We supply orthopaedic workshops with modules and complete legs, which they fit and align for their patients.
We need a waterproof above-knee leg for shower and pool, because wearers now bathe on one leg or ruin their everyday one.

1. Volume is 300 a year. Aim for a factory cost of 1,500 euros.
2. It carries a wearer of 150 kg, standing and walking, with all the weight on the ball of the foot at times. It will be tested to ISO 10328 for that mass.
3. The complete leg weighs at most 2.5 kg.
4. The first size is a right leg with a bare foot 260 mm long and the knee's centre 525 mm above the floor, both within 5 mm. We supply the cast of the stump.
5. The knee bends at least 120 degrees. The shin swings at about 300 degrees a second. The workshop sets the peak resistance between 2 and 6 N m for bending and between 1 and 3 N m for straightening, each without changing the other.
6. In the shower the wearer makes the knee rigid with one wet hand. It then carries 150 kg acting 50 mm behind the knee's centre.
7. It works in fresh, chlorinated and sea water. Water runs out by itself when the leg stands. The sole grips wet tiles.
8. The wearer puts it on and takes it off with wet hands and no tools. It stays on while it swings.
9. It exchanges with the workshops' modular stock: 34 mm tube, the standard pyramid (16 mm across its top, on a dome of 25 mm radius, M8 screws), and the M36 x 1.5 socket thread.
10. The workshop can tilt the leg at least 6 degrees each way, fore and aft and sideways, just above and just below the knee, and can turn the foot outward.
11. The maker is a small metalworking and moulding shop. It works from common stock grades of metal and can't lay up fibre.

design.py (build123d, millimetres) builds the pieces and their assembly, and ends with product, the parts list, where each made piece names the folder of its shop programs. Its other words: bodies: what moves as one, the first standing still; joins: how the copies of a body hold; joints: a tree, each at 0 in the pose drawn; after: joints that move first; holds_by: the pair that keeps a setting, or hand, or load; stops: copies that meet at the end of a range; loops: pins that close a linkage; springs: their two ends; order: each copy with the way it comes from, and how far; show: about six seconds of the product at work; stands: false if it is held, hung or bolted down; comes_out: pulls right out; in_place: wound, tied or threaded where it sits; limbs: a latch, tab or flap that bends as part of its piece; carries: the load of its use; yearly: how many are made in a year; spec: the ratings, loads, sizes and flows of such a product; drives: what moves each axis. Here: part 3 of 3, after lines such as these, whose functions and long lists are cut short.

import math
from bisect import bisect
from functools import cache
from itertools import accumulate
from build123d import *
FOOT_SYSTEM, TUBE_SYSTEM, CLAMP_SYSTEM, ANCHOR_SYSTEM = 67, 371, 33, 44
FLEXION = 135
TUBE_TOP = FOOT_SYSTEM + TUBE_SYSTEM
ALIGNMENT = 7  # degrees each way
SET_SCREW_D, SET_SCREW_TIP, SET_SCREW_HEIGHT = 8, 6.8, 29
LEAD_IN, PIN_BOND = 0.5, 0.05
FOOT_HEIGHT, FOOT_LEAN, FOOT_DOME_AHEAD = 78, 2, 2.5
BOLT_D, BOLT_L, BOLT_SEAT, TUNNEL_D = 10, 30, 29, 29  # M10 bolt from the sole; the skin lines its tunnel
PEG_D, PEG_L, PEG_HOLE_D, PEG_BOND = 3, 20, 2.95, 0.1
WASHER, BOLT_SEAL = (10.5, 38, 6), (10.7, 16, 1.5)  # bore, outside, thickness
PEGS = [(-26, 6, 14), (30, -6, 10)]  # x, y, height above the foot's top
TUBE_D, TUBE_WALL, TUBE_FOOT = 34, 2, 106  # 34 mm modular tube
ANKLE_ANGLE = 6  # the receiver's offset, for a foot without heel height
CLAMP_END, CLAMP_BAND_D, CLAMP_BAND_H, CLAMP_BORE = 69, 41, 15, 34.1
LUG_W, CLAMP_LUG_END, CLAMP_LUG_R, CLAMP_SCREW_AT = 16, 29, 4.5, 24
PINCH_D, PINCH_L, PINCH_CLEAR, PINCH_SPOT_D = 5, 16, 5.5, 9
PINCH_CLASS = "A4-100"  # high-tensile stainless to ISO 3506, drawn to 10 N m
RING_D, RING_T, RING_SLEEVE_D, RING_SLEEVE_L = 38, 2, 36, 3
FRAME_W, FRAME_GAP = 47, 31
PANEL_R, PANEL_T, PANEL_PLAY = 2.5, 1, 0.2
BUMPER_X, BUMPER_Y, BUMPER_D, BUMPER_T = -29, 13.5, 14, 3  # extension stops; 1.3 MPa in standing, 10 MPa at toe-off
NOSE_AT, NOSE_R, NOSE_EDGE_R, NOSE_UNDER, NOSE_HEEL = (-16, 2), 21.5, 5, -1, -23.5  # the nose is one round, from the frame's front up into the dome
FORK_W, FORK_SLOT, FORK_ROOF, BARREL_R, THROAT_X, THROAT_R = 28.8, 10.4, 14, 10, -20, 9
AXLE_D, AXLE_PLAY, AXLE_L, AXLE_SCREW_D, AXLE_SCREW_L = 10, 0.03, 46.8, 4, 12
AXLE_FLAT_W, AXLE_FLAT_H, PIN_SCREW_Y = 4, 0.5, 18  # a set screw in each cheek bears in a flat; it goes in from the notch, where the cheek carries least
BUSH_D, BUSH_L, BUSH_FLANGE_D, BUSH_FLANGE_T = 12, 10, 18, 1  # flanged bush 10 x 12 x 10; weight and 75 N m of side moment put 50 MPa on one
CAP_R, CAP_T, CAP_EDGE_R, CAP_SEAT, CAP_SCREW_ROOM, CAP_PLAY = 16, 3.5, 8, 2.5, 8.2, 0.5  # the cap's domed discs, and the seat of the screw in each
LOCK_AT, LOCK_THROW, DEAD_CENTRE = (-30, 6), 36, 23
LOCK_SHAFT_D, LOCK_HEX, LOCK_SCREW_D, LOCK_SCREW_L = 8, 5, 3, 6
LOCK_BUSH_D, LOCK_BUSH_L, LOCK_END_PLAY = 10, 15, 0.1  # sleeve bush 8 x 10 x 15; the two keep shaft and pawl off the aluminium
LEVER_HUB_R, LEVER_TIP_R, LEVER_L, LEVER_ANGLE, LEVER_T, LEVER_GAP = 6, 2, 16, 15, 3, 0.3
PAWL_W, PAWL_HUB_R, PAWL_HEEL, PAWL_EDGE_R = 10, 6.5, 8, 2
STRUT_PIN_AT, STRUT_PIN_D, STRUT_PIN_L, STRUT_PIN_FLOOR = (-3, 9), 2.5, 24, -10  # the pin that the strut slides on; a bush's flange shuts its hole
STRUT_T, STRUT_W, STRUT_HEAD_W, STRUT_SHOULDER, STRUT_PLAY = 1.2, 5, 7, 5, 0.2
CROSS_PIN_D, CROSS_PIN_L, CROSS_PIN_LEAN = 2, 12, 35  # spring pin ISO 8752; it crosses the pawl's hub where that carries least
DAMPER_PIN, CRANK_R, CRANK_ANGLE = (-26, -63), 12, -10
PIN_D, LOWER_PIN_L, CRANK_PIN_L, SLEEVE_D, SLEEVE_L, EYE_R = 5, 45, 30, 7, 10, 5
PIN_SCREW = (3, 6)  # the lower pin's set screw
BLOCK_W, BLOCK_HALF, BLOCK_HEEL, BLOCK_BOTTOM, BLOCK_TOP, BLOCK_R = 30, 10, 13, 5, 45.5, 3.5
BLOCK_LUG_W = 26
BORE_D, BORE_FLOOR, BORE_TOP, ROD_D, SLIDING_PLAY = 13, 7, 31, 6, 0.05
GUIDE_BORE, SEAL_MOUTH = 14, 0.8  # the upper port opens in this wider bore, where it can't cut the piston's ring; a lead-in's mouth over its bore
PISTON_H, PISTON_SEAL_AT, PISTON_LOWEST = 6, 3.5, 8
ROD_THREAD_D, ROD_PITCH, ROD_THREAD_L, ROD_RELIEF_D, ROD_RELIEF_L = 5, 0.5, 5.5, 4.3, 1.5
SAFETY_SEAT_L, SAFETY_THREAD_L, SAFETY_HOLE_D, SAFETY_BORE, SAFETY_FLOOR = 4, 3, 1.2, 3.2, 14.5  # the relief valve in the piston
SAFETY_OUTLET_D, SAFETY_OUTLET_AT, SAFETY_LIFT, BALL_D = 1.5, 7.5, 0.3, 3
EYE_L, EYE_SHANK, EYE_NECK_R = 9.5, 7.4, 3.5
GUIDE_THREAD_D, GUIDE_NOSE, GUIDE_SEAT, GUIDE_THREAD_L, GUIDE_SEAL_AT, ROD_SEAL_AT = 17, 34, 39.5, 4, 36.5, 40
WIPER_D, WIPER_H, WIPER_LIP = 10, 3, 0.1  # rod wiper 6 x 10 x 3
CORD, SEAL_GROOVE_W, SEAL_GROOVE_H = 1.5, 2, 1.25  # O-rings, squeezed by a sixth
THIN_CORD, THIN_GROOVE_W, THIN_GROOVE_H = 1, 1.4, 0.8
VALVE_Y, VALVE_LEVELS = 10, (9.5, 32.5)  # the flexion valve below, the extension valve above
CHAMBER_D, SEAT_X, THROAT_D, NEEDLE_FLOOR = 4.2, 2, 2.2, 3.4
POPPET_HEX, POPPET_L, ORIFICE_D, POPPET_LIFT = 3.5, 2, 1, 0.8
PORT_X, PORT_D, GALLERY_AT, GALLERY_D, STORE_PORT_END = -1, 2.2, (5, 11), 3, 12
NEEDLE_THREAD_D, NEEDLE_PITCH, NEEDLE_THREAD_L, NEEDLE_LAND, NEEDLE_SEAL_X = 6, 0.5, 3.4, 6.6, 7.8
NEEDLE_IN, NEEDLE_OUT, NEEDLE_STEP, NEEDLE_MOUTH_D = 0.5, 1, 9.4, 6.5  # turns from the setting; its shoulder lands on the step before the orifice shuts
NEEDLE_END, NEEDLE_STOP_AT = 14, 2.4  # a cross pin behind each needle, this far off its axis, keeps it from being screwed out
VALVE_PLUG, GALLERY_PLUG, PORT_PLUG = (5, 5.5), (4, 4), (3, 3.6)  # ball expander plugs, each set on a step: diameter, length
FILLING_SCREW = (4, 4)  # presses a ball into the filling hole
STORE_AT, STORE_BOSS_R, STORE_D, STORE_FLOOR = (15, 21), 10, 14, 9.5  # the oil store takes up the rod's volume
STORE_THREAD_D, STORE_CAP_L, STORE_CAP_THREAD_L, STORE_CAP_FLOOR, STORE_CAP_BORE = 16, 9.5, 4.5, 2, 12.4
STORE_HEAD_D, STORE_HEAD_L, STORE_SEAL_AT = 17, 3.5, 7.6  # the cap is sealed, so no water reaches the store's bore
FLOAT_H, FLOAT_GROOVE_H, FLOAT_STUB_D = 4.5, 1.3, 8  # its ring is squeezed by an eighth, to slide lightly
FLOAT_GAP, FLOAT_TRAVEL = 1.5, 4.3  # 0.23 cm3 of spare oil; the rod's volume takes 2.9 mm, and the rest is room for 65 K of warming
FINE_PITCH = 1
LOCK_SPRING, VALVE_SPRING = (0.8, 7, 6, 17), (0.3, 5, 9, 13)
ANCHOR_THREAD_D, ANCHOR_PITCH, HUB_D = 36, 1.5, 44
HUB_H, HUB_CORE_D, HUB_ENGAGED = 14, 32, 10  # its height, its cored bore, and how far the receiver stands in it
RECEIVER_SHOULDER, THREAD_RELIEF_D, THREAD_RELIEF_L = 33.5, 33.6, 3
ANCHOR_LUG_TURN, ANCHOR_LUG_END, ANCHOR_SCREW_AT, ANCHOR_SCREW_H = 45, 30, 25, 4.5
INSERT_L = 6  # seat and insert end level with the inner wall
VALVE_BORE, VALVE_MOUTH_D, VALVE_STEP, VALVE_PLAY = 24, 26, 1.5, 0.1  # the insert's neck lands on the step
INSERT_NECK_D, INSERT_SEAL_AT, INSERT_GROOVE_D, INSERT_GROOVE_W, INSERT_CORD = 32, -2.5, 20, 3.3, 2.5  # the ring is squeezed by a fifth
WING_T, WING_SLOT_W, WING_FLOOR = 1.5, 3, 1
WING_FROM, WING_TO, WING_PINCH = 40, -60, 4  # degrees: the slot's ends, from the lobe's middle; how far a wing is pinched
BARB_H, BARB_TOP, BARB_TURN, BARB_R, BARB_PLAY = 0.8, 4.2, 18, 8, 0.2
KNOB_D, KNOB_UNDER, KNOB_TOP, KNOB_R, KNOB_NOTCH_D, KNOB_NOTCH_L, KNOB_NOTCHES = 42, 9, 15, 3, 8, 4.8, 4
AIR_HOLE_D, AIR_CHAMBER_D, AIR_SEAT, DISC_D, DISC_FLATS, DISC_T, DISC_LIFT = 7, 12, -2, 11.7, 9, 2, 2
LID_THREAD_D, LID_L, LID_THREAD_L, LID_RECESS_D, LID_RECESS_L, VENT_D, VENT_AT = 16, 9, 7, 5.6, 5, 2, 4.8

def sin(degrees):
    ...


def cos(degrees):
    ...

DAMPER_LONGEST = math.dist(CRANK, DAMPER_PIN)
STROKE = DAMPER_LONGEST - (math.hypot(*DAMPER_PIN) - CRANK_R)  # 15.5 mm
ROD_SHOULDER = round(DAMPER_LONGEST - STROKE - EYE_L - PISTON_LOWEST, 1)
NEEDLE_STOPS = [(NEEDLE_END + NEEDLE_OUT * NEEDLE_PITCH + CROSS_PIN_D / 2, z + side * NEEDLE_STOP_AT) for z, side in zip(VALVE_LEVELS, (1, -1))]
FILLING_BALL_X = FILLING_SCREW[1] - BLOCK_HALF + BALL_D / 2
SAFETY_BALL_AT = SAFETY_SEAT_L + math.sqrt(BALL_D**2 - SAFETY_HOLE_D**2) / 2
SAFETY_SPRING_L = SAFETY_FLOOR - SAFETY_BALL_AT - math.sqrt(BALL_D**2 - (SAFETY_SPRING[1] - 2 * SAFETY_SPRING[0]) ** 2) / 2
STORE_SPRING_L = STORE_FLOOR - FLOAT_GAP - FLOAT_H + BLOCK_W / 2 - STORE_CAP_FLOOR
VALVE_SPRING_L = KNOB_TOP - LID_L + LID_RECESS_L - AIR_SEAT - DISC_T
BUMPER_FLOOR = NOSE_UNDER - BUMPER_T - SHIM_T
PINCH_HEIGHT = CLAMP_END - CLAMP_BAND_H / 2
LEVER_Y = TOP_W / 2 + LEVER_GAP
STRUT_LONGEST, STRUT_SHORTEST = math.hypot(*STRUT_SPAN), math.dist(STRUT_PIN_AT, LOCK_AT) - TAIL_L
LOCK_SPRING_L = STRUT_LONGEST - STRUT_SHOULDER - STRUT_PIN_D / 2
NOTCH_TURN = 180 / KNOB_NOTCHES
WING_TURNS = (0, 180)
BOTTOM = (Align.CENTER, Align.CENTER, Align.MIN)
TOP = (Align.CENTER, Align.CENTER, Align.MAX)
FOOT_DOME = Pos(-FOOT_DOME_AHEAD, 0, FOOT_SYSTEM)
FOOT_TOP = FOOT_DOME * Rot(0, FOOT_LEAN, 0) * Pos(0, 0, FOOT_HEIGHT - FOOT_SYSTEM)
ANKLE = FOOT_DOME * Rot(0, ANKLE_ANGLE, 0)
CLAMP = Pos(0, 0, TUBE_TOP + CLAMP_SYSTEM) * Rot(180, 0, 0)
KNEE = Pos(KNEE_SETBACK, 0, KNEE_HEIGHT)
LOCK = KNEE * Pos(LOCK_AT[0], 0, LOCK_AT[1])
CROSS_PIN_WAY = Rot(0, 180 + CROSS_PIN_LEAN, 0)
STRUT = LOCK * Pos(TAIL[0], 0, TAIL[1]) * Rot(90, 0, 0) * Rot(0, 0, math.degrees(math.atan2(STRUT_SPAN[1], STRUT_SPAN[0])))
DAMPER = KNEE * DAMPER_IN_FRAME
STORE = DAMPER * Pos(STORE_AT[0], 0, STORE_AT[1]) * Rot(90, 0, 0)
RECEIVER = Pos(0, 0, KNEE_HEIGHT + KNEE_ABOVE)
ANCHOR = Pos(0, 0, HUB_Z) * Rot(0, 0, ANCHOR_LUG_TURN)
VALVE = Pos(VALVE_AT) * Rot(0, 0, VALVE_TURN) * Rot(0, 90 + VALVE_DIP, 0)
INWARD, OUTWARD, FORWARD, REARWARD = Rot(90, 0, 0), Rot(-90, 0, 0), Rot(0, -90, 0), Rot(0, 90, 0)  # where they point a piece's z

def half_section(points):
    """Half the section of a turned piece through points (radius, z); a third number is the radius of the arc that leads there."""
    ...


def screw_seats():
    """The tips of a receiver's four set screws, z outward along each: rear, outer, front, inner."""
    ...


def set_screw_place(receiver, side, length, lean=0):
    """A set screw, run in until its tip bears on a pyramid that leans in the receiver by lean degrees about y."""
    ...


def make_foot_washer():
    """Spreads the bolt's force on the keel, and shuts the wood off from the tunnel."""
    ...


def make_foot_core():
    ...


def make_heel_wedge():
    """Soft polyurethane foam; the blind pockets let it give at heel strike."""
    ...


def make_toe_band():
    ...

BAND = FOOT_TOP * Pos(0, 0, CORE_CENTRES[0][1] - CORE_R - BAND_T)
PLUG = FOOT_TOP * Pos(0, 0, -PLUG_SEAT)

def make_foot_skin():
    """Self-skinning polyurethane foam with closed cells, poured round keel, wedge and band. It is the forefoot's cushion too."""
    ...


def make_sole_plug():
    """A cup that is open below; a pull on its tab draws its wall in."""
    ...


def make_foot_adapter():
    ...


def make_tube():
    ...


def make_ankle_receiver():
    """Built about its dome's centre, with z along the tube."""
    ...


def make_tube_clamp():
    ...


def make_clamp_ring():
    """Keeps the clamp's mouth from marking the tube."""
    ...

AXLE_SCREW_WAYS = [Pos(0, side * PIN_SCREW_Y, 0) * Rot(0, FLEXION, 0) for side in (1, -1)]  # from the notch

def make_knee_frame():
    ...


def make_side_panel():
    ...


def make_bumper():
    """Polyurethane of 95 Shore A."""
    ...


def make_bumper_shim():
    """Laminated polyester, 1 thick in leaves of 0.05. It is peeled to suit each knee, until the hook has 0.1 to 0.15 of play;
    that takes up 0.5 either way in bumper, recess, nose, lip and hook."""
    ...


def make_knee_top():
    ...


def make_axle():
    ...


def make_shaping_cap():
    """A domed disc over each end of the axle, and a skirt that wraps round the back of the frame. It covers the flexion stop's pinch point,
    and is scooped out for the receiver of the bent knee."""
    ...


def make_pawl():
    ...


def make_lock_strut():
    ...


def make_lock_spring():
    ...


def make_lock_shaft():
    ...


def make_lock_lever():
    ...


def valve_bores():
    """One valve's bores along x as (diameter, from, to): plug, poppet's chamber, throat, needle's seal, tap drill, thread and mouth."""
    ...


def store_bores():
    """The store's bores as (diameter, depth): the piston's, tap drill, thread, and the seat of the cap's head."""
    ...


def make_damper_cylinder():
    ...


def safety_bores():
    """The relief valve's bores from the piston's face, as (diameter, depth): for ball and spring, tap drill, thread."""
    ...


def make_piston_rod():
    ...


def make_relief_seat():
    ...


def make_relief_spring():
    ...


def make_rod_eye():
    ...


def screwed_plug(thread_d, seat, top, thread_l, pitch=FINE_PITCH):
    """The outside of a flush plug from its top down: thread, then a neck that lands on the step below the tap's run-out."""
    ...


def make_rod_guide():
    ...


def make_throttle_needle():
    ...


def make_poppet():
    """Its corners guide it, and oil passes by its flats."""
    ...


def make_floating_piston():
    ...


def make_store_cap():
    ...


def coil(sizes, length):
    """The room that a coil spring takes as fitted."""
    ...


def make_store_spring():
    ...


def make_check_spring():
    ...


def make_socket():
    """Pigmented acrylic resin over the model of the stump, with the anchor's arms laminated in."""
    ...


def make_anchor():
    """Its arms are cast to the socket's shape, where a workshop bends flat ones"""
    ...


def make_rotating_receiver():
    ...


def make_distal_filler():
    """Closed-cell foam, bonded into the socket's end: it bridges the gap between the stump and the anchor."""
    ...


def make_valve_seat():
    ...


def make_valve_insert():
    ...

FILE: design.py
def lid_outside():
    return screwed_plug(LID_THREAD_D, 0, LID_L, LID_THREAD_L)

def make_valve_lid():
    """Its two vents also take the pin spanner."""
    with BuildPart() as lid:
        revolve(half_section([(0, LID_L), *lid_outside(), (LID_RECESS_D / 2, 0), (LID_RECESS_D / 2, LID_RECESS_L), (0, LID_RECESS_L)]), Axis.Z)
        with PolarLocations(VENT_AT, 2):
            Hole(VENT_D / 2)
    return lid.part


def disc_outline():
    with BuildSketch() as disc:
        Circle(DISC_D / 2)
        Rectangle(DISC_FLATS, 2 * DISC_D, mode=Mode.INTERSECT)  # air passes by the flats
    return disc.sketch


def make_valve_disc():
    with BuildPart() as disc:
        extrude(disc_outline(), DISC_T)
    return disc.part


def make_valve_spring():
    return coil(VALVE_SPRING, VALVE_SPRING_L)


# ---- Bought parts

KEYS = {3: 1.5, 4: 2, 8: 4}  # set screws: hexagon key by thread
CAP_HEADS = {5: (8.5, 4), 10: (16, 8)}  # ISO 4762: head, key
BUTTON_HEADS = {3: (5.7, 1.65, 2), 4: (7.6, 2.2, 2.5)}  # ISO 7380: head, height, key


def key_socket(key, top, depth):
    with BuildPart() as socket:
        with BuildSketch(Plane.XY.offset(top)):
            RegularPolygon(key / 2, 6, major_radius=False)
        extrude(amount=-depth)
    return socket.part


def shank(d, length):
    tip = min(0.12 * d, 0.6)
    return [(d / 2, 0), (d / 2, tip - length), (d / 2 - tip, -length), (0, -length)]


def make_set_screw(d, length):
    with BuildPart() as screw:
        revolve(half_section([(0, 0), *shank(d, length)]), Axis.Z)
        add(key_socket(KEYS[d], 0, 0.39 * length), mode=Mode.SUBTRACT)
    return screw.part


def make_cap_screw(d, length):
    head, key = CAP_HEADS[d]
    with BuildPart() as screw:
        revolve(half_section([(0, d), (head / 2 - d / 10, d), (head / 2, 0.9 * d), (head / 2, 0), *shank(d, length)]), Axis.Z)
        add(key_socket(key, d, 0.55 * d), mode=Mode.SUBTRACT)
    return screw.part


def make_button_screw(d, length):
    head, height, key = BUTTON_HEADS[d]
    with BuildPart() as screw:
        revolve(half_section([(0, height), (0.4 * d, height), (head / 2, 0.15 * height, 0.6 * head), (head / 2, 0), *shank(d, length)]), Axis.Z)
        add(key_socket(key, height, 0.6 * height), mode=Mode.SUBTRACT)
    return screw.part


def make_dowel(d, length):
    with BuildPart() as pin:
        Cylinder(d / 2, length, align=BOTTOM)
        chamfer(pin.edges().filter_by(GeomType.CIRCLE), d / 10)
    return pin.part


def make_washer(bore, outside, thickness):
    with BuildPart() as washer:
        Cylinder(outside / 2, thickness, align=BOTTOM)
        Hole(bore / 2)
    return washer.part


def make_o_ring(bore, cord):
    with BuildPart() as seal:
        Torus((bore + cord) / 2, cord / 2)
    return seal.part


def make_ball(d):
    with BuildPart() as ball:
        Sphere(d / 2)
    return ball.part


def make_axle_bush():
    with BuildPart() as bush:
        Cylinder(BUSH_D / 2, BUSH_L - BUSH_FLANGE_T, align=TOP)
        chamfer(bush.edges().sort_by(Axis.Z)[0], LEAD_IN)
        Cylinder(BUSH_FLANGE_D / 2, BUSH_FLANGE_T, align=BOTTOM)
        Hole(AXLE_D / 2)
    return bush.part


def make_sleeve_bush(bore, outside, length):
    with BuildPart() as bush:
        Cylinder(outside / 2, length)
        chamfer(bush.edges().filter_by(GeomType.CIRCLE), 0.3)
        Hole((bore + SLIDING_PLAY) / 2)
    return bush.part


def make_cross_pin():
    with BuildPart() as pin:
        Cylinder(CROSS_PIN_D / 2, CROSS_PIN_L)
        chamfer(pin.edges().filter_by(GeomType.CIRCLE), 0.2)
        Hole(CROSS_PIN_D / 2 - 0.4)
        Box(0.24, CROSS_PIN_D, CROSS_PIN_L, align=(Align.CENTER, Align.MAX, Align.CENTER), mode=Mode.SUBTRACT)
    return pin.part


def make_expander(d, length):
    """As set: the ball is pressed down into its cup, and spreads it."""
    with BuildPart() as plug:
        Cylinder(d / 2, length, align=TOP)
        Cylinder(0.35 * d, 0.3 * d, align=TOP, mode=Mode.SUBTRACT)
        with Locations((0, 0, -0.45 * d)):
            Sphere(0.36 * d)
    return plug.part


def make_wiper():
    bore, lip, heel = ROD_D / 2 + 0.3, ROD_D / 2 - WIPER_LIP, WIPER_D / 2 - 0.8
    section = [(bore, 0), (WIPER_D / 2, 0), (WIPER_D / 2, WIPER_H), (heel, WIPER_H), (heel, WIPER_H / 2), (bore + 0.1, WIPER_H), (lip, WIPER_H - 0.2), (bore, WIPER_H / 2)]
    with BuildPart() as wiper:
        revolve(half_section(section), Axis.Z)
    return wiper.part


# ---- Assembly

ANKLE_SET = FOOT_LEAN - ANKLE_ANGLE  # the foot's pyramid is aligned this far off its receiver's axis
VALVES = [DAMPER * Pos(0, VALVE_Y, z) for z in VALVE_LEVELS]
EYE = DAMPER * Pos(0, 0, DAMPER_LONGEST)
ROD = EYE * Pos(0, 0, -EYE_L - ROD_SHOULDER)
FLOAT = STORE * Pos(0, 0, FLOAT_GAP - STORE_FLOOR)
BOLT = FOOT_TOP * Pos(0, 0, -BOLT_SEAT) * Rot(180, 0, 0)
STRUT_PIN = KNEE * Pos(STRUT_PIN_AT[0], 0, STRUT_PIN_AT[1])
STRUT_SEAT = STRUT * Pos(STRUT_SHOULDER, 0, 0) * REARWARD
AXLE_SET_SCREWS = [KNEE * place * Pos(0, 0, AXLE_D / 2 - AXLE_FLAT_H + PIN_SCREW[1]) for place in AXLE_SCREW_WAYS]
FILLING = DAMPER * Pos(0, VALVE_Y, STORE_AT[1])
STORE_CAP = STORE * Pos(0, 0, BLOCK_W / 2 - STORE_CAP_L)
DAMPER_PIN_SCREW = KNEE * Pos(DAMPER_PIN[0], PIN_SCREW_Y, DAMPER_PIN[1] - PIN_D / 2 - PIN_SCREW[1]) * Rot(180, 0, 0)
CLAMP_PINCH = CLAMP * Pos(-CLAMP_SCREW_AT, LUG_W / 2, PINCH_HEIGHT) * OUTWARD
ANCHOR_PINCH = ANCHOR * Pos(-ANCHOR_SCREW_AT, LUG_W / 2, ANCHOR_SCREW_H) * OUTWARD
PISTON_RING, GUIDE_RING, ROD_RING = [(bore, CORD) for bore in (BORE_D - 2 * SEAL_GROOVE_H, GUIDE_BORE - 2 * SEAL_GROOVE_H, ROD_D)]
FLOAT_RING, CAP_RING = (STORE_D - 2 * CORD, CORD), (STORE_HEAD_D - 2 * THIN_CORD, THIN_CORD)
NEEDLE_RING, VALVE_RING = (CHAMBER_D - 2 * THIN_GROOVE_H, THIN_CORD), (INSERT_GROOVE_D, INSERT_CORD)

if __name__ == "__main__":
    m8 = {length: make_set_screw(SET_SCREW_D, length) for length in (12, 14, 16)}
    peg, pinch_screw, side_panel = make_dowel(PEG_D, PEG_L), make_cap_screw(PINCH_D, PINCH_L), make_side_panel()
    axle_bush, axle_screw, bumper_shim = make_axle_bush(), make_button_screw(AXLE_SCREW_D, AXLE_SCREW_L), make_bumper_shim()
    sleeve_bush, lock_bush = make_sleeve_bush(PIN_D, SLEEVE_D, SLEEVE_L), make_sleeve_bush(LOCK_SHAFT_D, LOCK_BUSH_D, LOCK_BUSH_L)
    needle, needle_ring, poppet = make_throttle_needle(), make_o_ring(*NEEDLE_RING), make_poppet()
    check_spring, valve_plug, port_plug = make_check_spring(), make_expander(*VALVE_PLUG), make_expander(*PORT_PLUG)
    cross_pin, pin_screw, bumper, ball = make_cross_pin(), make_set_screw(*PIN_SCREW), make_bumper(), make_ball(BALL_D)
    assembly = Compound(children=[
        Location() * make_foot_skin(),  # Foot skin-1
        FOOT_TOP * make_foot_core(),  # Foot core-1
        Location() * make_heel_wedge(),  # Heel wedge-1
        BAND * make_toe_band(),  # Toe band-1
        FOOT_TOP * make_foot_adapter(),  # Foot adapter-1
        *[FOOT_TOP * Pos(x, y, height - PEG_L) * peg for x, y, height in PEGS],  # Adapter pin
        BOLT * make_foot_washer(),  # Foot washer-1
        BOLT * Pos(0, 0, WASHER[2]) * make_washer(*BOLT_SEAL),  # Sealing washer-1
        BOLT * Pos(0, 0, WASHER[2] + BOLT_SEAL[2]) * make_cap_screw(BOLT_D, BOLT_L),  # Foot bolt-1
        PLUG * make_sole_plug(),  # Sole plug-1
        FOOT_DOME * make_ankle_receiver(),  # Ankle receiver-1
        Pos(0, 0, TUBE_FOOT) * make_tube(),  # Tube-1
        CLAMP * Pos(0, 0, CLAMP_END + RING_T) * Rot(180, 0, 0) * make_clamp_ring(),  # Clamp ring-1
        CLAMP * make_tube_clamp(),  # Tube clamp-1
        *[place * pinch_screw for place in (CLAMP_PINCH, ANCHOR_PINCH)],  # Pinch screw
        *[set_screw_place(ANKLE, side, 12, ANKLE_SET) * m8[12] for side in (1, 2, 3)],  # Short set screw
        *[set_screw_place(CLAMP, side, 12) * m8[12] for side in (1, 3)],  # Short set screw
        *[set_screw_place(RECEIVER, side, 12) * m8[12] for side in (0, 1, 3)],  # Short set screw
        *[set_screw_place(CLAMP, side, 14) * m8[14] for side in (0, 2)],  # Middle set screw
        set_screw_place(ANKLE, 0, 16, ANKLE_SET) * m8[16],  # Long set screw-1
        set_screw_place(RECEIVER, 2, 16) * m8[16],  # Long set screw-2
        KNEE * make_knee_frame(),  # Knee frame-1
        *[KNEE * Pos(0, y, 0) * INWARD * side_panel for y in (PANEL_T - FRAME_W / 2, FRAME_W / 2)],  # Side panel
        *[KNEE * Pos(BUMPER_X, side * BUMPER_Y, BUMPER_FLOOR) * bumper_shim for side in (1, -1)],  # Bumper shim
        *[KNEE * Pos(BUMPER_X, side * BUMPER_Y, NOSE_UNDER) * Rot(180, 0, 0) * bumper for side in (1, -1)],  # Bumper
        KNEE * make_knee_top(),  # Knee top-1
        *[KNEE * side * Pos(0, 0, FORK_W / 2) * axle_bush for side in (INWARD, OUTWARD)],  # Axle bush
        KNEE * Rot(0, FLEXION, 0) * FORWARD * INWARD * make_axle(),  # Axle-1
        KNEE * make_shaping_cap(),  # Shaping cap-1
        *[KNEE * side * Pos(0, 0, FRAME_W / 2 + CAP_SEAT) * axle_screw for side in (INWARD, OUTWARD)],  # Axle screw
        LOCK * make_pawl(),  # Pawl-1
        LOCK * INWARD * make_lock_shaft(),  # Lock shaft-1
        *[LOCK * side * Pos(0, 0, (PAWL_W + LOCK_BUSH_L) / 2 + LOCK_END_PLAY) * lock_bush for side in (INWARD, OUTWARD)],  # Lock bush
        LOCK * CROSS_PIN_WAY * cross_pin,  # Cross pin-1
        LOCK * INWARD * Pos(0, 0, LEVER_Y) * make_lock_lever(),  # Lock lever-1
        LOCK * INWARD * Pos(0, 0, LEVER_Y + LEVER_T) * make_button_screw(LOCK_SCREW_D, LOCK_SCREW_L),  # Lever screw-1
        STRUT * Pos(0, 0, -STRUT_T / 2) * make_lock_strut(),  # Lock strut-1
        STRUT_SEAT * make_lock_spring(),  # Lock spring-1
        STRUT * Pos(0, 0, -PAWL_W / 2) * make_dowel(STRUT_PIN_D, PAWL_W),  # Tail pin-1
        STRUT_PIN * OUTWARD * Pos(0, 0, STRUT_PIN_FLOOR + STRUT_PLAY) * make_dowel(STRUT_PIN_D, STRUT_PIN_L),  # Strut pin-1
        DAMPER * make_damper_cylinder(),  # Damper cylinder-1
        *[DAMPER * side * Pos(0, 0, (BLOCK_LUG_W - SLEEVE_L) / 2) * sleeve_bush for side in (INWARD, OUTWARD)],  # Sleeve bush
        EYE * INWARD * sleeve_bush,  # Sleeve bush-3
        DAMPER * INWARD * Pos(0, 0, -LOWER_PIN_L / 2) * make_dowel(PIN_D, LOWER_PIN_L),  # Lower pin-1
        *[place * pin_screw for place in (DAMPER_PIN_SCREW, *AXLE_SET_SCREWS)],  # Pin screw
        EYE * INWARD * Pos(0, 0, -CRANK_PIN_L / 2) * make_dowel(PIN_D, CRANK_PIN_L),  # Crank pin-1
        ROD * make_piston_rod(),  # Piston rod-1
        ROD * Pos(0, 0, SAFETY_SEAT_L) * Rot(180, 0, 0) * make_relief_seat(),  # Relief seat-1
        ROD * Pos(0, 0, SAFETY_BALL_AT) * ball,  # Valve ball-1
        ROD * Pos(0, 0, SAFETY_FLOOR - SAFETY_SPRING_L) * make_relief_spring(),  # Relief spring-1
        EYE * make_rod_eye(),  # Rod eye-1
        DAMPER * make_rod_guide(),  # Rod guide-1
        ROD * Pos(0, 0, PISTON_SEAL_AT) * make_o_ring(*PISTON_RING),  # Piston O-ring-1
        DAMPER * Pos(0, 0, GUIDE_SEAL_AT) * make_o_ring(*GUIDE_RING),  # Guide O-ring-1
        DAMPER * Pos(0, 0, BLOCK_TOP - WIPER_H) * make_wiper(),  # Rod wiper-1
        DAMPER * Pos(0, 0, ROD_SEAL_AT) * make_o_ring(*ROD_RING),  # Rod O-ring-1
        *[valve * REARWARD * needle for valve in VALVES],  # Throttle needle
        *[valve * REARWARD * Pos(0, 0, NEEDLE_SEAL_X) * needle_ring for valve in VALVES],  # Needle O-ring
        *[DAMPER * Pos(x, (BLOCK_W - CROSS_PIN_L) / 2, z) * OUTWARD * cross_pin for x, z in NEEDLE_STOPS],  # Cross pin
        *[valve * Pos(SEAT_X - POPPET_L, 0, 0) * REARWARD * poppet for valve in VALVES],  # Poppet
        *[valve * Pos(VALVE_PLUG[1] - BLOCK_HALF, 0, 0) * REARWARD * check_spring for valve in VALVES],  # Check spring
        *[valve * Pos(-BLOCK_HALF, 0, 0) * FORWARD * valve_plug for valve in VALVES],  # Valve plug
        *[valve * Pos(PORT_X, -BLOCK_W / 2 - VALVE_Y, 0) * INWARD * port_plug for valve in VALVES],  # Port plug
        FILLING * Pos(FILLING_BALL_X, 0, 0) * ball,  # Valve ball-2
        FILLING * Pos(-BLOCK_HALF, 0, 0) * FORWARD * make_set_screw(*FILLING_SCREW),  # Filling screw-1
        DAMPER * Pos(*GALLERY_AT, BLOCK_TOP) * make_expander(*GALLERY_PLUG),  # Gallery plug-1
        FLOAT * make_floating_piston(),  # Floating piston-1
        FLOAT * Pos(0, 0, FLOAT_H / 2) * make_o_ring(*FLOAT_RING),  # Store O-ring-1
        FLOAT * Pos(0, 0, FLOAT_H) * make_store_spring(),  # Store spring-1
        STORE_CAP * make_store_cap(),  # Store cap-1
        STORE_CAP * Pos(0, 0, STORE_SEAL_AT) * make_o_ring(*CAP_RING),  # Cap O-ring-1
        RECEIVER * make_rotating_receiver(),  # Rotating receiver-1
        ANCHOR * make_anchor(),  # Anchor-1
        Location() * make_socket(),  # Socket-1
        Location() * make_distal_filler(),  # Distal filler-1
        VALVE * make_valve_seat(),  # Valve seat-1
        VALVE * make_valve_insert(),  # Valve insert-1
        VALVE * Pos(0, 0, INSERT_SEAL_AT) * make_o_ring(*VALVE_RING),  # Valve O-ring-1
        VALVE * Pos(0, 0, AIR_SEAT) * make_valve_disc(),  # Valve disc-1
        VALVE * Pos(0, 0, AIR_SEAT + DISC_T) * make_valve_spring(),  # Valve spring-1
        VALVE * Pos(0, 0, KNOB_TOP - LID_L) * make_valve_lid(),  # Valve lid-1
    ])


def at(place, z=0):
    return [round(v, 3) for v in (place * Pos(0, 0, z)).position]


def way(place, sign=1):
    return [round(sign * v, 5) for v in Plane(place).z_dir]


def made(name, material, finish, **more):
    return {name: {"folder": name.lower().replace(" ", "_"), "material": material, "finish": finish, **more}}


def bought(name, sold_as, finish="stainless steel", **more):
    return {name: {"bought": sold_as, "finish": finish, **more}}


def thread(male, d, pitch, start, end):
    return {"male": male, "d": d, "pitch": pitch, "from": list(start), "to": list(end)}


def put(copies, direction=None, travel=40):
    return {"put": copies.split(", "), **({"from": direction, "travel": travel} if direction else {})}


STAINLESS, HARD_ALLOY = "stainless steel 316", "aluminium 7075-T6"
TITANIUM = "titanium Ti-6Al-4V"
HARD_STAINLESS = "stainless steel 17-4PH"
SKIN, BLUE, NAVY, SILVER = "#c9a78a", "#172862", "#111b4e", "#b4b6ba"
COMPOSITE = {"material": "PPS-GF40"}
EXPANDER = "ball expander plug {} x {}, stainless, 345 bar"
UP, DOWN, LEFT, RIGHT = [0, 0, 1], [0, 0, -1], [0, -1, 0], [0, 1, 0]
DAMPER_UP, DAMPER_REAR, DAMPER_FRONT = way(DAMPER), way(DAMPER * REARWARD), way(DAMPER * FORWARD)
# Each receiver's set screws: rear, left, front, right
ANKLE_SCREWS = ["Long set screw-1", "Short set screw-1", "Short set screw-2", "Short set screw-3"]
CLAMP_SCREWS = ["Middle set screw-1", "Short set screw-4", "Middle set screw-2", "Short set screw-5"]
SOCKET_SCREWS = ["Short set screw-6", "Short set screw-7", "Long set screw-2", "Short set screw-8"]


def tighten(screws, receiver):
    return [put(screw, way(receiver * seat), 20) for screw, seat in zip(screws, screw_seats())]


def alignment(name, on, moves, carrier, receiver, screws, pyramid_piece, lean=0):
    """A pyramid joint, which the prosthetist tilts once its four set screws in the body carrier are backed off, and those screws' own joints."""
    backed_off = 4.5 * 360
    tilts = {"tilt": [lean - ALIGNMENT, lean + ALIGNMENT], "lean": [-ALIGNMENT, ALIGNMENT], "turn": [-ALIGNMENT, ALIGNMENT]}
    return [{"name": name, "type": "ball", "on": on, "moves": moves, "at": at(receiver), "axis": UP, "range": tilts,
             "after": {screw: backed_off for screw in screws}, "holds_by": [screws[0], pyramid_piece]},
            *[{"name": screw, "type": "screw", "on": carrier, "moves": screw, "at": at(receiver * seat), "axis": way(receiver * seat),
               "pitch": 1.25, "range": [0, backed_off]} for screw, seat in zip(screws, screw_seats())]]


def damper_valve(k, name):
    """A needle, which its O-ring keeps where it is set, and the poppet that the oil lifts."""
    valve = VALVES[k - 1]
    return [{"name": f"{name} setting", "type": "screw", "on": "cylinder", "moves": f"{name} needle", "at": at(valve * REARWARD, NEEDLE_END), "axis": DAMPER_REAR,
             "pitch": NEEDLE_PITCH, "range": [-360 * NEEDLE_IN, 360 * NEEDLE_OUT], "holds_by": [f"Needle O-ring-{k}", "Damper cylinder-1"]},
            {"name": f"{name} return", "type": "slide", "on": "cylinder", "moves": f"{name} poppet", "at": at(valve * REARWARD, SEAT_X), "axis": DAMPER_FRONT,
             "range": [0, POPPET_LIFT], "holds_by": "load"}]


def wing(name, turn):
    """A wing of the valve's knob, which bends inward at the notch."""
    neck, side = INSERT_NECK_D / 2, round(cos(turn))
    root = VALVE * Rot(0, 0, turn - NOTCH_TURN) * Pos(neck - WING_T / 2, 0, 0)
    near, far = sorted(side * x for x in (neck - WING_T - WING_SLOT_W + VALVE_PLAY, KNOB_D / 2 + 1))
    return {"name": name, "of": "Valve insert-1", "box": [[near, WING_T - neck, VALVE_STEP - BARB_PLAY], [far, neck - WING_T, KNOB_TOP + 1]],
            "at": at(root), "axis": way(root), "range": [0, WING_PINCH]}


def bent(angle):
    """The knee at an angle, and the floating piston where the rod's volume puts it."""
    crank = (CRANK_R * cos(CRANK_ANGLE - angle), CRANK_R * sin(CRANK_ANGLE - angle))
    return {"knee": angle, "oil store": round((DAMPER_LONGEST - math.dist(crank, DAMPER_PIN)) * (ROD_D / STORE_D) ** 2, 1)}


DIRECTIONS = {1: "flexion", 2: "extension"}
WINGS = ("lower wing", "upper wing")
ALIGNED = {"foot alignment.tilt": 0, "knee alignment.tilt": 0}  # the set screws hold these while the leg is used

product = {
    "name": "Above-knee bath prosthesis",
    "yearly": 300,
    "pieces": {
        **made("Foot skin", "foam", f"{SKIN} plastic"),
        **made("Foot core", "plywood", f"{SKIN} paint"),
        **made("Heel wedge", "foam", "cream plastic"),
        **made("Toe band", "fabric", "white plastic"),
        **made("Sole plug", "rubber EPDM", f"{SKIN} plastic"),
        **made("Foot washer", STAINLESS, "stainless steel"),
        **made("Foot adapter", TITANIUM, "titanium"),
        **made("Ankle receiver", TITANIUM, "titanium"),
        **made("Tube", HARD_ALLOY, "#0f2868 anodised aluminium"),  # seamless drawn tube, anodised and sealed inside and out
        **made("Tube clamp", TITANIUM, "titanium"),
        **made("Clamp ring", "acetal (POM)", "white plastic"),
        **made("Knee frame", HARD_ALLOY, f"{BLUE} anodised aluminium"),
        **made("Side panel", "ABS", "#a5a5ab plastic"),
        **made("Bumper", "TPU", "black rubber"),
        **made("Bumper shim", "PET", "white plastic"),
        **made("Knee top", HARD_ALLOY, f"{SILVER} anodised aluminium"),
        **made("Axle", HARD_STAINLESS, "stainless steel"),
        **made("Shaping cap", "PA12", f"{NAVY} plastic"),
        **made("Pawl", HARD_STAINLESS, "stainless steel"),
        **made("Lock shaft", HARD_STAINLESS, "stainless steel"),
        **made("Lock lever", "aluminium 6061-T6", f"{SILVER} anodised aluminium"),
        **made("Lock strut", STAINLESS, "stainless steel"),
        **made("Lock spring", "stainless steel 304", "stainless steel"),
        **made("Damper cylinder", "aluminium 6061-T6", "dark grey anodised aluminium", threads=[
            thread(False, GUIDE_THREAD_D, FINE_PITCH, (0, 0, BLOCK_TOP), (0, 0, GUIDE_SEAT + 1.5)),
            thread(False, STORE_THREAD_D, FINE_PITCH, *[(STORE_AT[0], depth - BLOCK_W / 2, STORE_AT[1]) for _, depth in store_bores()[:1:-1]]),
            *[thread(False, NEEDLE_THREAD_D, NEEDLE_PITCH, *[(x, VALVE_Y, z) for x in valve_bores()[-2][:0:-1]]) for z in VALVE_LEVELS]]),
        **made("Piston rod", STAINLESS, "chrome", threads=[
            thread(True, ROD_THREAD_D, ROD_PITCH, (0, 0, ROD_SHOULDER + ROD_THREAD_L), (0, 0, ROD_SHOULDER + ROD_RELIEF_L)),
            thread(False, ROD_THREAD_D, ROD_PITCH, (0, 0, 0), (0, 0, safety_bores()[-1][1]))]),
        **made("Relief seat", STAINLESS, "stainless steel", threads=[thread(True, ROD_THREAD_D, ROD_PITCH, (0, 0, SAFETY_SEAT_L), (0, 0, SAFETY_SEAT_L - SAFETY_THREAD_L))]),
        **made("Relief spring", "stainless steel 304", "stainless steel"),
        **made("Rod eye", STAINLESS, "stainless steel", threads=[thread(False, ROD_THREAD_D, ROD_PITCH, (0, 0, -EYE_L), (0, 0, -SLEEVE_D / 2))]),
        **made("Rod guide", "aluminium 6061-T6", "dark grey anodised aluminium", threads=[thread(True, GUIDE_THREAD_D, FINE_PITCH, (0, 0, BLOCK_TOP), (0, 0, BLOCK_TOP - GUIDE_THREAD_L))]),
        **made("Throttle needle", STAINLESS, "stainless steel", threads=[thread(True, NEEDLE_THREAD_D, NEEDLE_PITCH, (0, 0, NEEDLE_END), (0, 0, NEEDLE_END - NEEDLE_THREAD_L))]),
        **made("Poppet", "brass C360", "brass"),
        **made("Floating piston", "aluminium 6061-T6", "dark grey anodised aluminium"),
        **made("Store cap", "aluminium 6061-T6", "dark grey anodised aluminium", threads=[thread(True, STORE_THREAD_D, FINE_PITCH, (0, 0, 0), (0, 0, STORE_CAP_THREAD_L))]),
        **made("Store spring", "stainless steel 304", "stainless steel"),
        **made("Check spring", "stainless steel 304", "stainless steel"),
        **made("Rotating receiver", HARD_STAINLESS, "stainless steel", threads=[thread(True, ANCHOR_THREAD_D, ANCHOR_PITCH, (0, 0, ANCHOR_SYSTEM), (0, 0, RECEIVER_SHOULDER + THREAD_RELIEF_L))]),
        **made("Anchor", STAINLESS, "stainless steel", threads=[thread(False, ANCHOR_THREAD_D, ANCHOR_PITCH, (0, 0, 0), (0, 0, HUB_H))]),
        **made("Socket", "acrylic", f"{SKIN} plastic"),
        **made("Distal filler", "foam", f"{SKIN} plastic"),
        **made("Valve seat", "PVC", "black plastic"),
        **made("Valve insert", "acetal (POM)", "black plastic", threads=[thread(False, LID_THREAD_D, FINE_PITCH, (0, 0, KNOB_TOP), (0, 0, KNOB_TOP - LID_L + 1.5))]),
        **made("Valve lid", "acetal (POM)", "black plastic", threads=[thread(True, LID_THREAD_D, FINE_PITCH, (0, 0, LID_L), (0, 0, LID_L - LID_THREAD_L))]),
        **made("Valve disc", "silicone", "white rubber"),
        **made("Valve spring", "stainless steel 304", "stainless steel"),
        **bought("Adapter pin", f"ISO2338 {PEG_D}x{PEG_L}"),
        **bought("Foot bolt", f"ISO4762 M{BOLT_D}x{BOLT_L}"),
        **bought("Sealing washer", "bonded seal M10, 10.7 x 16 x 1.5, stainless with nitrile lip", material=STAINLESS, grams=1),
        **bought("Pinch screw", f"ISO4762 M{PINCH_D}x{PINCH_L} {PINCH_CLASS}"),
        **bought("Short set screw", "ISO4026 M8x12"),
        **bought("Middle set screw", "ISO4026 M8x14"),
        **bought("Long set screw", "ISO4026 M8x16"),

        **bought("Axle bush", "flanged plain bush 10 x 12 x 10, flange 18, high-load composite", "dark grey plastic", grams=0.8, **COMPOSITE),
        **bought("Lock bush", "plain sleeve bush 8 x 10 x 15, high-load composite", "dark grey plastic", grams=0.7, **COMPOSITE),
        **bought("Sleeve bush", "plain sleeve bush 5 x 7 x 10, high-load composite", "dark grey plastic", grams=0.3, **COMPOSITE),
        **bought("Axle screw", f"ISO7380 M{AXLE_SCREW_D}x{AXLE_SCREW_L}"),
        **bought("Lever screw", f"ISO7380 M{LOCK_SCREW_D}x{LOCK_SCREW_L}"),
        **bought("Cross pin", f"slotted spring pin ISO 8752 {CROSS_PIN_D} x {CROSS_PIN_L}, stainless", material="stainless spring steel 301", grams=0.18, flexible=True),
        **bought("Tail pin", f"ISO2338 {STRUT_PIN_D}x{PAWL_W}"),
        **bought("Strut pin", f"ISO2338 {STRUT_PIN_D}x{STRUT_PIN_L}"),
        **bought("Lower pin", f"dowel pin ISO 2338, {PIN_D} h8 x {LOWER_PIN_L}, cold-drawn stainless A4", material=STAINLESS, grams=7),
        **bought("Pin screw", "ISO4026 M{}x{}".format(*PIN_SCREW)),
        **bought("Crank pin", f"ISO2338 {PIN_D}x{CRANK_PIN_L}"),
        **bought("Valve plug", EXPANDER.format(*VALVE_PLUG), material="stainless steel 303", grams=0.8),
        **bought("Gallery plug", EXPANDER.format(*GALLERY_PLUG), material="stainless steel 303", grams=0.4),
        **bought("Port plug", EXPANDER.format(*PORT_PLUG), material="stainless steel 303", grams=0.2),
        **bought("Filling screw", "ISO4026 M{}x{}".format(*FILLING_SCREW)),
        **bought("Valve ball", f"BALL {BALL_D}"),
        **bought("Rod wiper", f"rod wiper {ROD_D} x {WIPER_D} x {WIPER_H}, polyurethane in a stainless case", "black rubber", material="TPU", grams=0.3),
        **bought("Guide O-ring", "ORING {}x{}".format(*GUIDE_RING), "black rubber"),
        **bought("Cap O-ring", "ORING {}x{}".format(*CAP_RING), "black rubber"),
        **bought("Piston O-ring", "ORING {}x{}".format(*PISTON_RING), "black rubber"),
        **bought("Rod O-ring", "ORING {}x{}".format(*ROD_RING), "black rubber"),
        **bought("Store O-ring", "ORING {}x{}".format(*FLOAT_RING), "black rubber"),
        **bought("Needle O-ring", "ORING {}x{}".format(*NEEDLE_RING), "black rubber"),
        **bought("Valve O-ring", "O-ring {} x {}, silicone, 50 Shore A".format(*VALVE_RING), "white rubber", material="silicone", grams=0.4),
    },
    "bodies": {
        "foot": ["Foot skin-1"],
        "pylon": ["Ankle receiver-1", "Tube-1"],
        "clamp": ["Tube clamp-1", "Clamp ring-1", "Pinch screw-1"],
        "shin": ["Knee frame-1", "Side panel-1", "Side panel-2", "Bumper shim-1", "Bumper shim-2", "Bumper-1", "Bumper-2", "Axle-1", "Shaping cap-1",
                 "Axle screw-1", "Axle screw-2", "Lower pin-1", "Pin screw-1", "Pin screw-2", "Pin screw-3"],
        "thigh": ["Knee top-1", "Axle bush-1", "Axle bush-2", "Lock bush-1", "Lock bush-2", "Crank pin-1"],
        "receiver": ["Rotating receiver-1"],
        "socket": ["Anchor-1", "Pinch screw-2", "Socket-1", "Distal filler-1", "Valve seat-1"],
        **{screw: [screw] for screw in ANKLE_SCREWS + CLAMP_SCREWS + SOCKET_SCREWS},
        "lock": ["Pawl-1", "Lock shaft-1", "Cross pin-1", "Lock lever-1", "Lever screw-1", "Tail pin-1"],
        "swivel": ["Strut pin-1"],
        "strut": ["Lock strut-1", "Lock spring-1"],
        "cylinder": ["Damper cylinder-1", "Sleeve bush-1", "Sleeve bush-2", "Rod guide-1", "Guide O-ring-1", "Rod O-ring-1", "Rod wiper-1",
                     "Store cap-1", "Cap O-ring-1", "Store spring-1", "Gallery plug-1", "Valve ball-2", "Filling screw-1", "Cross pin-2", "Cross pin-3",
                     *[f"{piece}-{k}" for piece in ("Check spring", "Valve plug", "Port plug") for k in DIRECTIONS]],
        **{f"{name} needle": [f"Throttle needle-{k}", f"Needle O-ring-{k}"] for k, name in DIRECTIONS.items()},
        **{f"{name} poppet": [f"Poppet-{k}"] for k, name in DIRECTIONS.items()},
        "rod": ["Piston rod-1", "Piston O-ring-1", "Rod eye-1", "Sleeve bush-3", "Relief seat-1", "Relief spring-1"],
        "relief ball": ["Valve ball-1"],
        "floating piston": ["Floating piston-1", "Store O-ring-1"],
        "valve insert": ["Valve insert-1", "Valve O-ring-1", "Valve lid-1", "Valve spring-1"],
        "valve disc": ["Valve disc-1"],
    },
    # Every bought screw, the rod's eye and guide, the relief seat and the store's cap go in with thread lock
    "joins": [
        ["Heel wedge-1", "Foot core-1", "glue"], ["Toe band-1", "Foot core-1", "glue"],
        *[["Foot skin-1", inside, "overmould"] for inside in ("Foot core-1", "Foot washer-1", "Heel wedge-1", "Toe band-1")],
        ["Foot washer-1", "Foot core-1", "glue"], ["Foot adapter-1", "Foot core-1", "glue"], ["Foot adapter-1", "Foot skin-1", "glue"],  # bedded in resin, which shuts the keel in
        ["Adapter pin-1", "Foot adapter-1", "glue"], ["Adapter pin-2", "Foot adapter-1", "glue"], ["Sole plug-1", "Foot skin-1", "snap"],
        ["Ankle receiver-1", "Tube-1", "glue"], ["Clamp ring-1", "Tube clamp-1", "snap"],
        ["Side panel-1", "Knee frame-1", "glue"], ["Side panel-2", "Knee frame-1", "glue"], ["Bumper-1", "Knee frame-1", "press"], ["Bumper-2", "Knee frame-1", "press"],
        *[[bush, "Knee top-1", "press"] for bush in ("Axle bush-1", "Axle bush-2", "Lock bush-1", "Lock bush-2")],
        ["Crank pin-1", "Knee top-1", "glue"], ["Tail pin-1", "Pawl-1", "glue"],  # slip fits with retaining compound; walls on both sides keep them in
        ["Cross pin-1", "Pawl-1", "press"], ["Cross pin-1", "Lock shaft-1", "press"],
        ["Cross pin-2", "Damper cylinder-1", "press"], ["Cross pin-3", "Damper cylinder-1", "press"],
        ["Sleeve bush-1", "Damper cylinder-1", "press"], ["Sleeve bush-2", "Damper cylinder-1", "press"], ["Sleeve bush-3", "Rod eye-1", "press"],
        *[[plug, "Damper cylinder-1", "press"] for plug in ("Valve plug-1", "Valve plug-2", "Port plug-1", "Port plug-2", "Gallery plug-1")],
        ["Rod wiper-1", "Rod guide-1", "press"],
        ["Socket-1", "Anchor-1", "overmould"], ["Distal filler-1", "Socket-1", "glue"], ["Valve seat-1", "Socket-1", "glue"],
    ],
    "joints": [
        *alignment("foot alignment", "foot", "pylon", "pylon", ANKLE, ANKLE_SCREWS, "Foot adapter-1", ANKLE_SET),
        {"name": "toe-out", "type": "hinge", "on": "pylon", "moves": "clamp", "at": [0, 0, TUBE_TOP], "axis": UP, "holds_by": ["Tube clamp-1", "Tube-1"]},
        *alignment("knee alignment", "clamp", "shin", "clamp", CLAMP, CLAMP_SCREWS, "Knee frame-1"),
        *alignment("socket alignment", "thigh", "receiver", "receiver", RECEIVER, SOCKET_SCREWS, "Knee top-1"),
        {"name": "socket rotation", "type": "screw", "on": "receiver", "moves": "socket", "at": at(ANCHOR), "axis": UP, "pitch": ANCHOR_PITCH,
         "range": [-120, 240], "holds_by": ["Anchor-1", "Rotating receiver-1"]},  # one turn of a thread that has no stop; the pinch screw locks it
        {"name": "knee", "type": "hinge", "on": "shin", "moves": "thigh", "at": at(KNEE), "axis": RIGHT, "range": [0, FLEXION], "after": {**ALIGNED, "lock": LOCK_THROW},
         "holds_by": "hand"},
        {"name": "lock", "type": "hinge", "on": "thigh", "moves": "lock", "at": at(LOCK), "axis": LEFT, "range": [0, LOCK_THROW], "after": ALIGNED,
         "holds_by": ["Pawl-1", "Knee top-1"]},
        {"name": "strut swing", "type": "hinge", "on": "thigh", "moves": "swivel", "at": at(STRUT_PIN), "axis": LEFT},
        {"name": "strut stroke", "type": "slide", "on": "swivel", "moves": "strut", "at": at(STRUT_PIN), "axis": way(STRUT_SEAT), "range": [0, round(STRUT_LONGEST - STRUT_SHORTEST, 2)]},
        {"name": "damper swing", "type": "hinge", "on": "shin", "moves": "cylinder", "at": at(DAMPER), "axis": RIGHT},
        {"name": "damper stroke", "type": "slide", "on": "cylinder", "moves": "rod", "at": at(DAMPER, GUIDE_SEAT), "axis": way(DAMPER, -1), "range": [0, round(STROKE, 2)]},
        *[joint for k, name in DIRECTIONS.items() for joint in damper_valve(k, name)],
        {"name": "relief valve", "type": "slide", "on": "rod", "moves": "relief ball", "at": at(ROD, SAFETY_BALL_AT), "axis": DAMPER_UP, "range": [0, SAFETY_LIFT], "holds_by": "load"},
        {"name": "oil store", "type": "slide", "on": "cylinder", "moves": "floating piston", "at": at(FLOAT), "axis": LEFT, "range": [-FLOAT_GAP, FLOAT_TRAVEL], "holds_by": "load"},
        {"name": "valve release", "type": "slide", "on": "socket", "moves": "valve insert", "at": at(VALVE), "axis": way(VALVE), "range": [0, 20],
         "after": dict.fromkeys(WINGS, WING_PINCH), "comes_out": True, "holds_by": ["Valve insert-1", "Valve seat-1"]},
        {"name": "air valve", "type": "slide", "on": "valve insert", "moves": "valve disc", "at": at(VALVE), "axis": way(VALVE), "range": [0, DISC_LIFT], "holds_by": "load"},
    ],
    "limbs": [wing(name, turn) for name, turn in zip(WINGS, WING_TURNS)],
    "stops": [
        {"joint": "knee", "at": 0, "between": ["Knee top-1", "Bumper-1"]},
        {"joint": "knee", "at": FLEXION, "between": ["Knee top-1", "Knee frame-1"]},
        {"joint": "lock", "at": 0, "between": ["Pawl-1", "Knee top-1"]},
        {"joint": "lock", "at": LOCK_THROW, "between": ["Pawl-1", "Knee top-1"]},
        *[{"joint": f"{name} setting", "at": 360 * NEEDLE_OUT, "between": [f"Throttle needle-{k}", f"Cross pin-{k + 1}"]} for k, name in DIRECTIONS.items()],
        *[{"joint": f"{name} setting", "at": -360 * NEEDLE_IN, "between": [f"Throttle needle-{k}", "Damper cylinder-1"]} for k, name in DIRECTIONS.items()],
    ],
    "loops": [{"between": ["rod", "thigh"], "at": at(EYE), "axis": RIGHT}, {"between": ["strut", "lock"], "at": at(STRUT), "axis": LEFT}],
    "springs": [
        {"copy": "Lock spring-1", "from": ["strut", at(STRUT_SEAT)], "to": ["swivel", at(STRUT_SEAT, LOCK_SPRING_L)]},
        {"copy": "Relief spring-1", "from": ["relief ball", at(ROD, SAFETY_FLOOR - SAFETY_SPRING_L)], "to": ["rod", at(ROD, SAFETY_FLOOR)]},
        {"copy": "Store spring-1", "from": ["floating piston", at(FLOAT, FLOAT_H)], "to": ["cylinder", at(FLOAT, FLOAT_H + STORE_SPRING_L)]},
        *[{"copy": f"Check spring-{k}", "from": [f"{name} poppet", at(VALVES[k - 1] * REARWARD, SEAT_X - POPPET_L)],
           "to": ["cylinder", at(VALVES[k - 1] * REARWARD, VALVE_PLUG[1] - BLOCK_HALF)]} for k, name in DIRECTIONS.items()],
        {"copy": "Valve spring-1", "from": ["valve disc", at(VALVE, AIR_SEAT + DISC_T)], "to": ["valve insert", at(VALVE, AIR_SEAT + DISC_T + VALVE_SPRING_L)]},
    ],
    "drives": [],  # the leg is passive: it has no supply, motor, board, sensor or cable
    "order": [
        put("Foot core-1"), put("Foot washer-1", way(BOLT)), put("Toe band-1", way(FOOT_TOP, -1)), put("Heel wedge-1", DOWN, 80), {"put": ["Foot skin-1"], "in_place": "poured"},
        put("Foot adapter-1", way(FOOT_TOP)), put("Adapter pin-1, Adapter pin-2", way(FOOT_TOP), 25),
        *[put(copy, way(BOLT), 90) for copy in ("Sealing washer-1", "Foot bolt-1", "Sole plug-1")],
        {"group": "pylon", "steps": [put("Ankle receiver-1"), put("Tube-1", UP)]},
        put("@pylon", way(FOOT_TOP)), *tighten(ANKLE_SCREWS, ANKLE),
        {"group": "clamp", "steps": [put("Tube clamp-1"), put("Clamp ring-1", DOWN)]},
        put("@clamp", UP, 50), put("Pinch screw-1", way(CLAMP_PINCH)),
        {"group": "knee", "steps": [
            put("Knee frame-1"), put("Bumper shim-1, Bumper shim-2", UP), put("Bumper-1, Bumper-2", UP),  # the hook's play is gauged in a trial fit, and the shims peeled to suit
            {"group": "top", "steps": [
                put("Knee top-1"), put("Lock bush-1", LEFT), put("Lock bush-2", RIGHT),
                {"group": "pawl", "steps": [put("Pawl-1"), put("Lock strut-1", way(STRUT_SEAT)), put("Tail pin-1", RIGHT), put("Lock spring-1", way(STRUT_SEAT))]},
                put("@pawl", DOWN), put("Lock shaft-1", LEFT, 50), put("Cross pin-1", way(CROSS_PIN_WAY)), put("Strut pin-1", RIGHT),
                put("Axle bush-1", LEFT), put("Axle bush-2", RIGHT), put("Lock lever-1", LEFT), put("Lever screw-1", LEFT),
                {"group": "damper", "steps": [
                    put("Damper cylinder-1"), put("Sleeve bush-1", LEFT), put("Sleeve bush-2", RIGHT),
                    put("Port plug-1, Port plug-2", LEFT), put("Gallery plug-1", DAMPER_UP),
                    {"group": "flexion needle", "steps": [put("Throttle needle-1"), put("Needle O-ring-1", DAMPER_FRONT)]},
                    {"group": "extension needle", "steps": [put("Throttle needle-2"), put("Needle O-ring-2", DAMPER_FRONT)]},
                    put("@flexion needle", DAMPER_REAR), put("@extension needle", DAMPER_REAR), put("Cross pin-2, Cross pin-3", RIGHT),
                    *[put(f"{piece}-1, {piece}-2", DAMPER_FRONT) for piece in ("Poppet", "Check spring", "Valve plug")],
                    {"group": "float", "steps": [put("Floating piston-1"), put("Store O-ring-1", RIGHT)]},
                    put("@float", LEFT),
                    {"group": "piston", "steps": [
                        put("Piston rod-1"), *[put(copy, way(DAMPER, -1)) for copy in ("Relief spring-1", "Valve ball-1", "Relief seat-1", "Piston O-ring-1")]]},
                    put("@piston", DAMPER_UP, 50),
                    {"group": "guide", "steps": [put("Rod guide-1"), put("Guide O-ring-1", way(DAMPER, -1)), put("Rod O-ring-1", DAMPER_UP), put("Rod wiper-1", DAMPER_UP)]},
                    put("@guide", DAMPER_UP),
                    {"group": "eye", "steps": [put("Rod eye-1"), put("Sleeve bush-3", LEFT)]},
                    put("@eye", DAMPER_UP),
                    # With the rod right out, and the floating piston held 1.5 off its floor by a setting rod, it is filled under vacuum and shut without pressure
                    put("Valve ball-2", DAMPER_FRONT), put("Filling screw-1", DAMPER_FRONT),
                    # The setting rod comes out; the cap catches its thread, and then presses the spring 4.5 onto the shut-in oil
                    {"group": "store cap", "steps": [put("Store cap-1"), put("Cap O-ring-1", LEFT)]},
                    put("Store spring-1", LEFT), put("@store cap", LEFT)]},
                put("@damper", way(DAMPER, -1)), put("Crank pin-1", LEFT)]},
            {"put": ["@top"], "path": [[4, 0, 0], [10, 0, 8], [0, 0, 85]]},
            put("Lower pin-1", LEFT, 50), put("Pin screw-1", DOWN), put("Axle-1", LEFT, 50), put("Pin screw-2, Pin screw-3", way(AXLE_SET_SCREWS[0])),
            put("Side panel-1", LEFT), put("Side panel-2", RIGHT),
            put("Shaping cap-1", way(REARWARD)), put("Axle screw-1", LEFT), put("Axle screw-2", RIGHT)]},
        put("@knee", UP), *tighten(CLAMP_SCREWS, CLAMP),
        {"group": "socket", "steps": [
            put("Anchor-1"), put("Socket-1", UP),  # it is moulded on; a dummy in the thread, and putty in the slit and round the lug, keep the resin out
            put("Rotating receiver-1", DOWN), put("Pinch screw-2", way(ANCHOR_PINCH)),
            put("Distal filler-1", UP, 350), put("Valve seat-1", way(VALVE))]},
        put("@socket", UP), *tighten(SOCKET_SCREWS, RECEIVER),
        {"group": "valve", "steps": [
            put("Valve insert-1"), put("Valve O-ring-1", way(VALVE, -1)), *[put(copy, way(VALVE)) for copy in ("Valve disc-1", "Valve spring-1", "Valve lid-1")]]},
        put("@valve", way(VALVE)),
    ],
    "show": [
        {"move": {**ALIGNED, "knee": 0, "lock": LOCK_THROW}, "seconds": 0.6},
        {"move": bent(60), "seconds": 0.8},
        {"move": bent(0), "seconds": 0.7},
        {"move": bent(FLEXION), "seconds": 1.7},
        {"move": bent(0), "seconds": 1.6},
        {"move": {**ALIGNED, "knee": 0, "lock": 0}, "seconds": 0.6},
    ],
    "stands": False,
    "carries": [{"on": ["Socket-1"], "newtons": 1470}],  # a wearer of 150 kg
    "spec": {
        "grams": 2250,
        "flows": [{"of": "air", "bar": 0.3, "in": at(VALVE, 1 - INSERT_L), "out": at(VALVE * Pos(VENT_AT, 0, 0), KNOB_TOP - 1),
                   "open": {"air valve": DISC_LIFT}, "shut": {"air valve": 0}, "bore": 1}],
    },
}
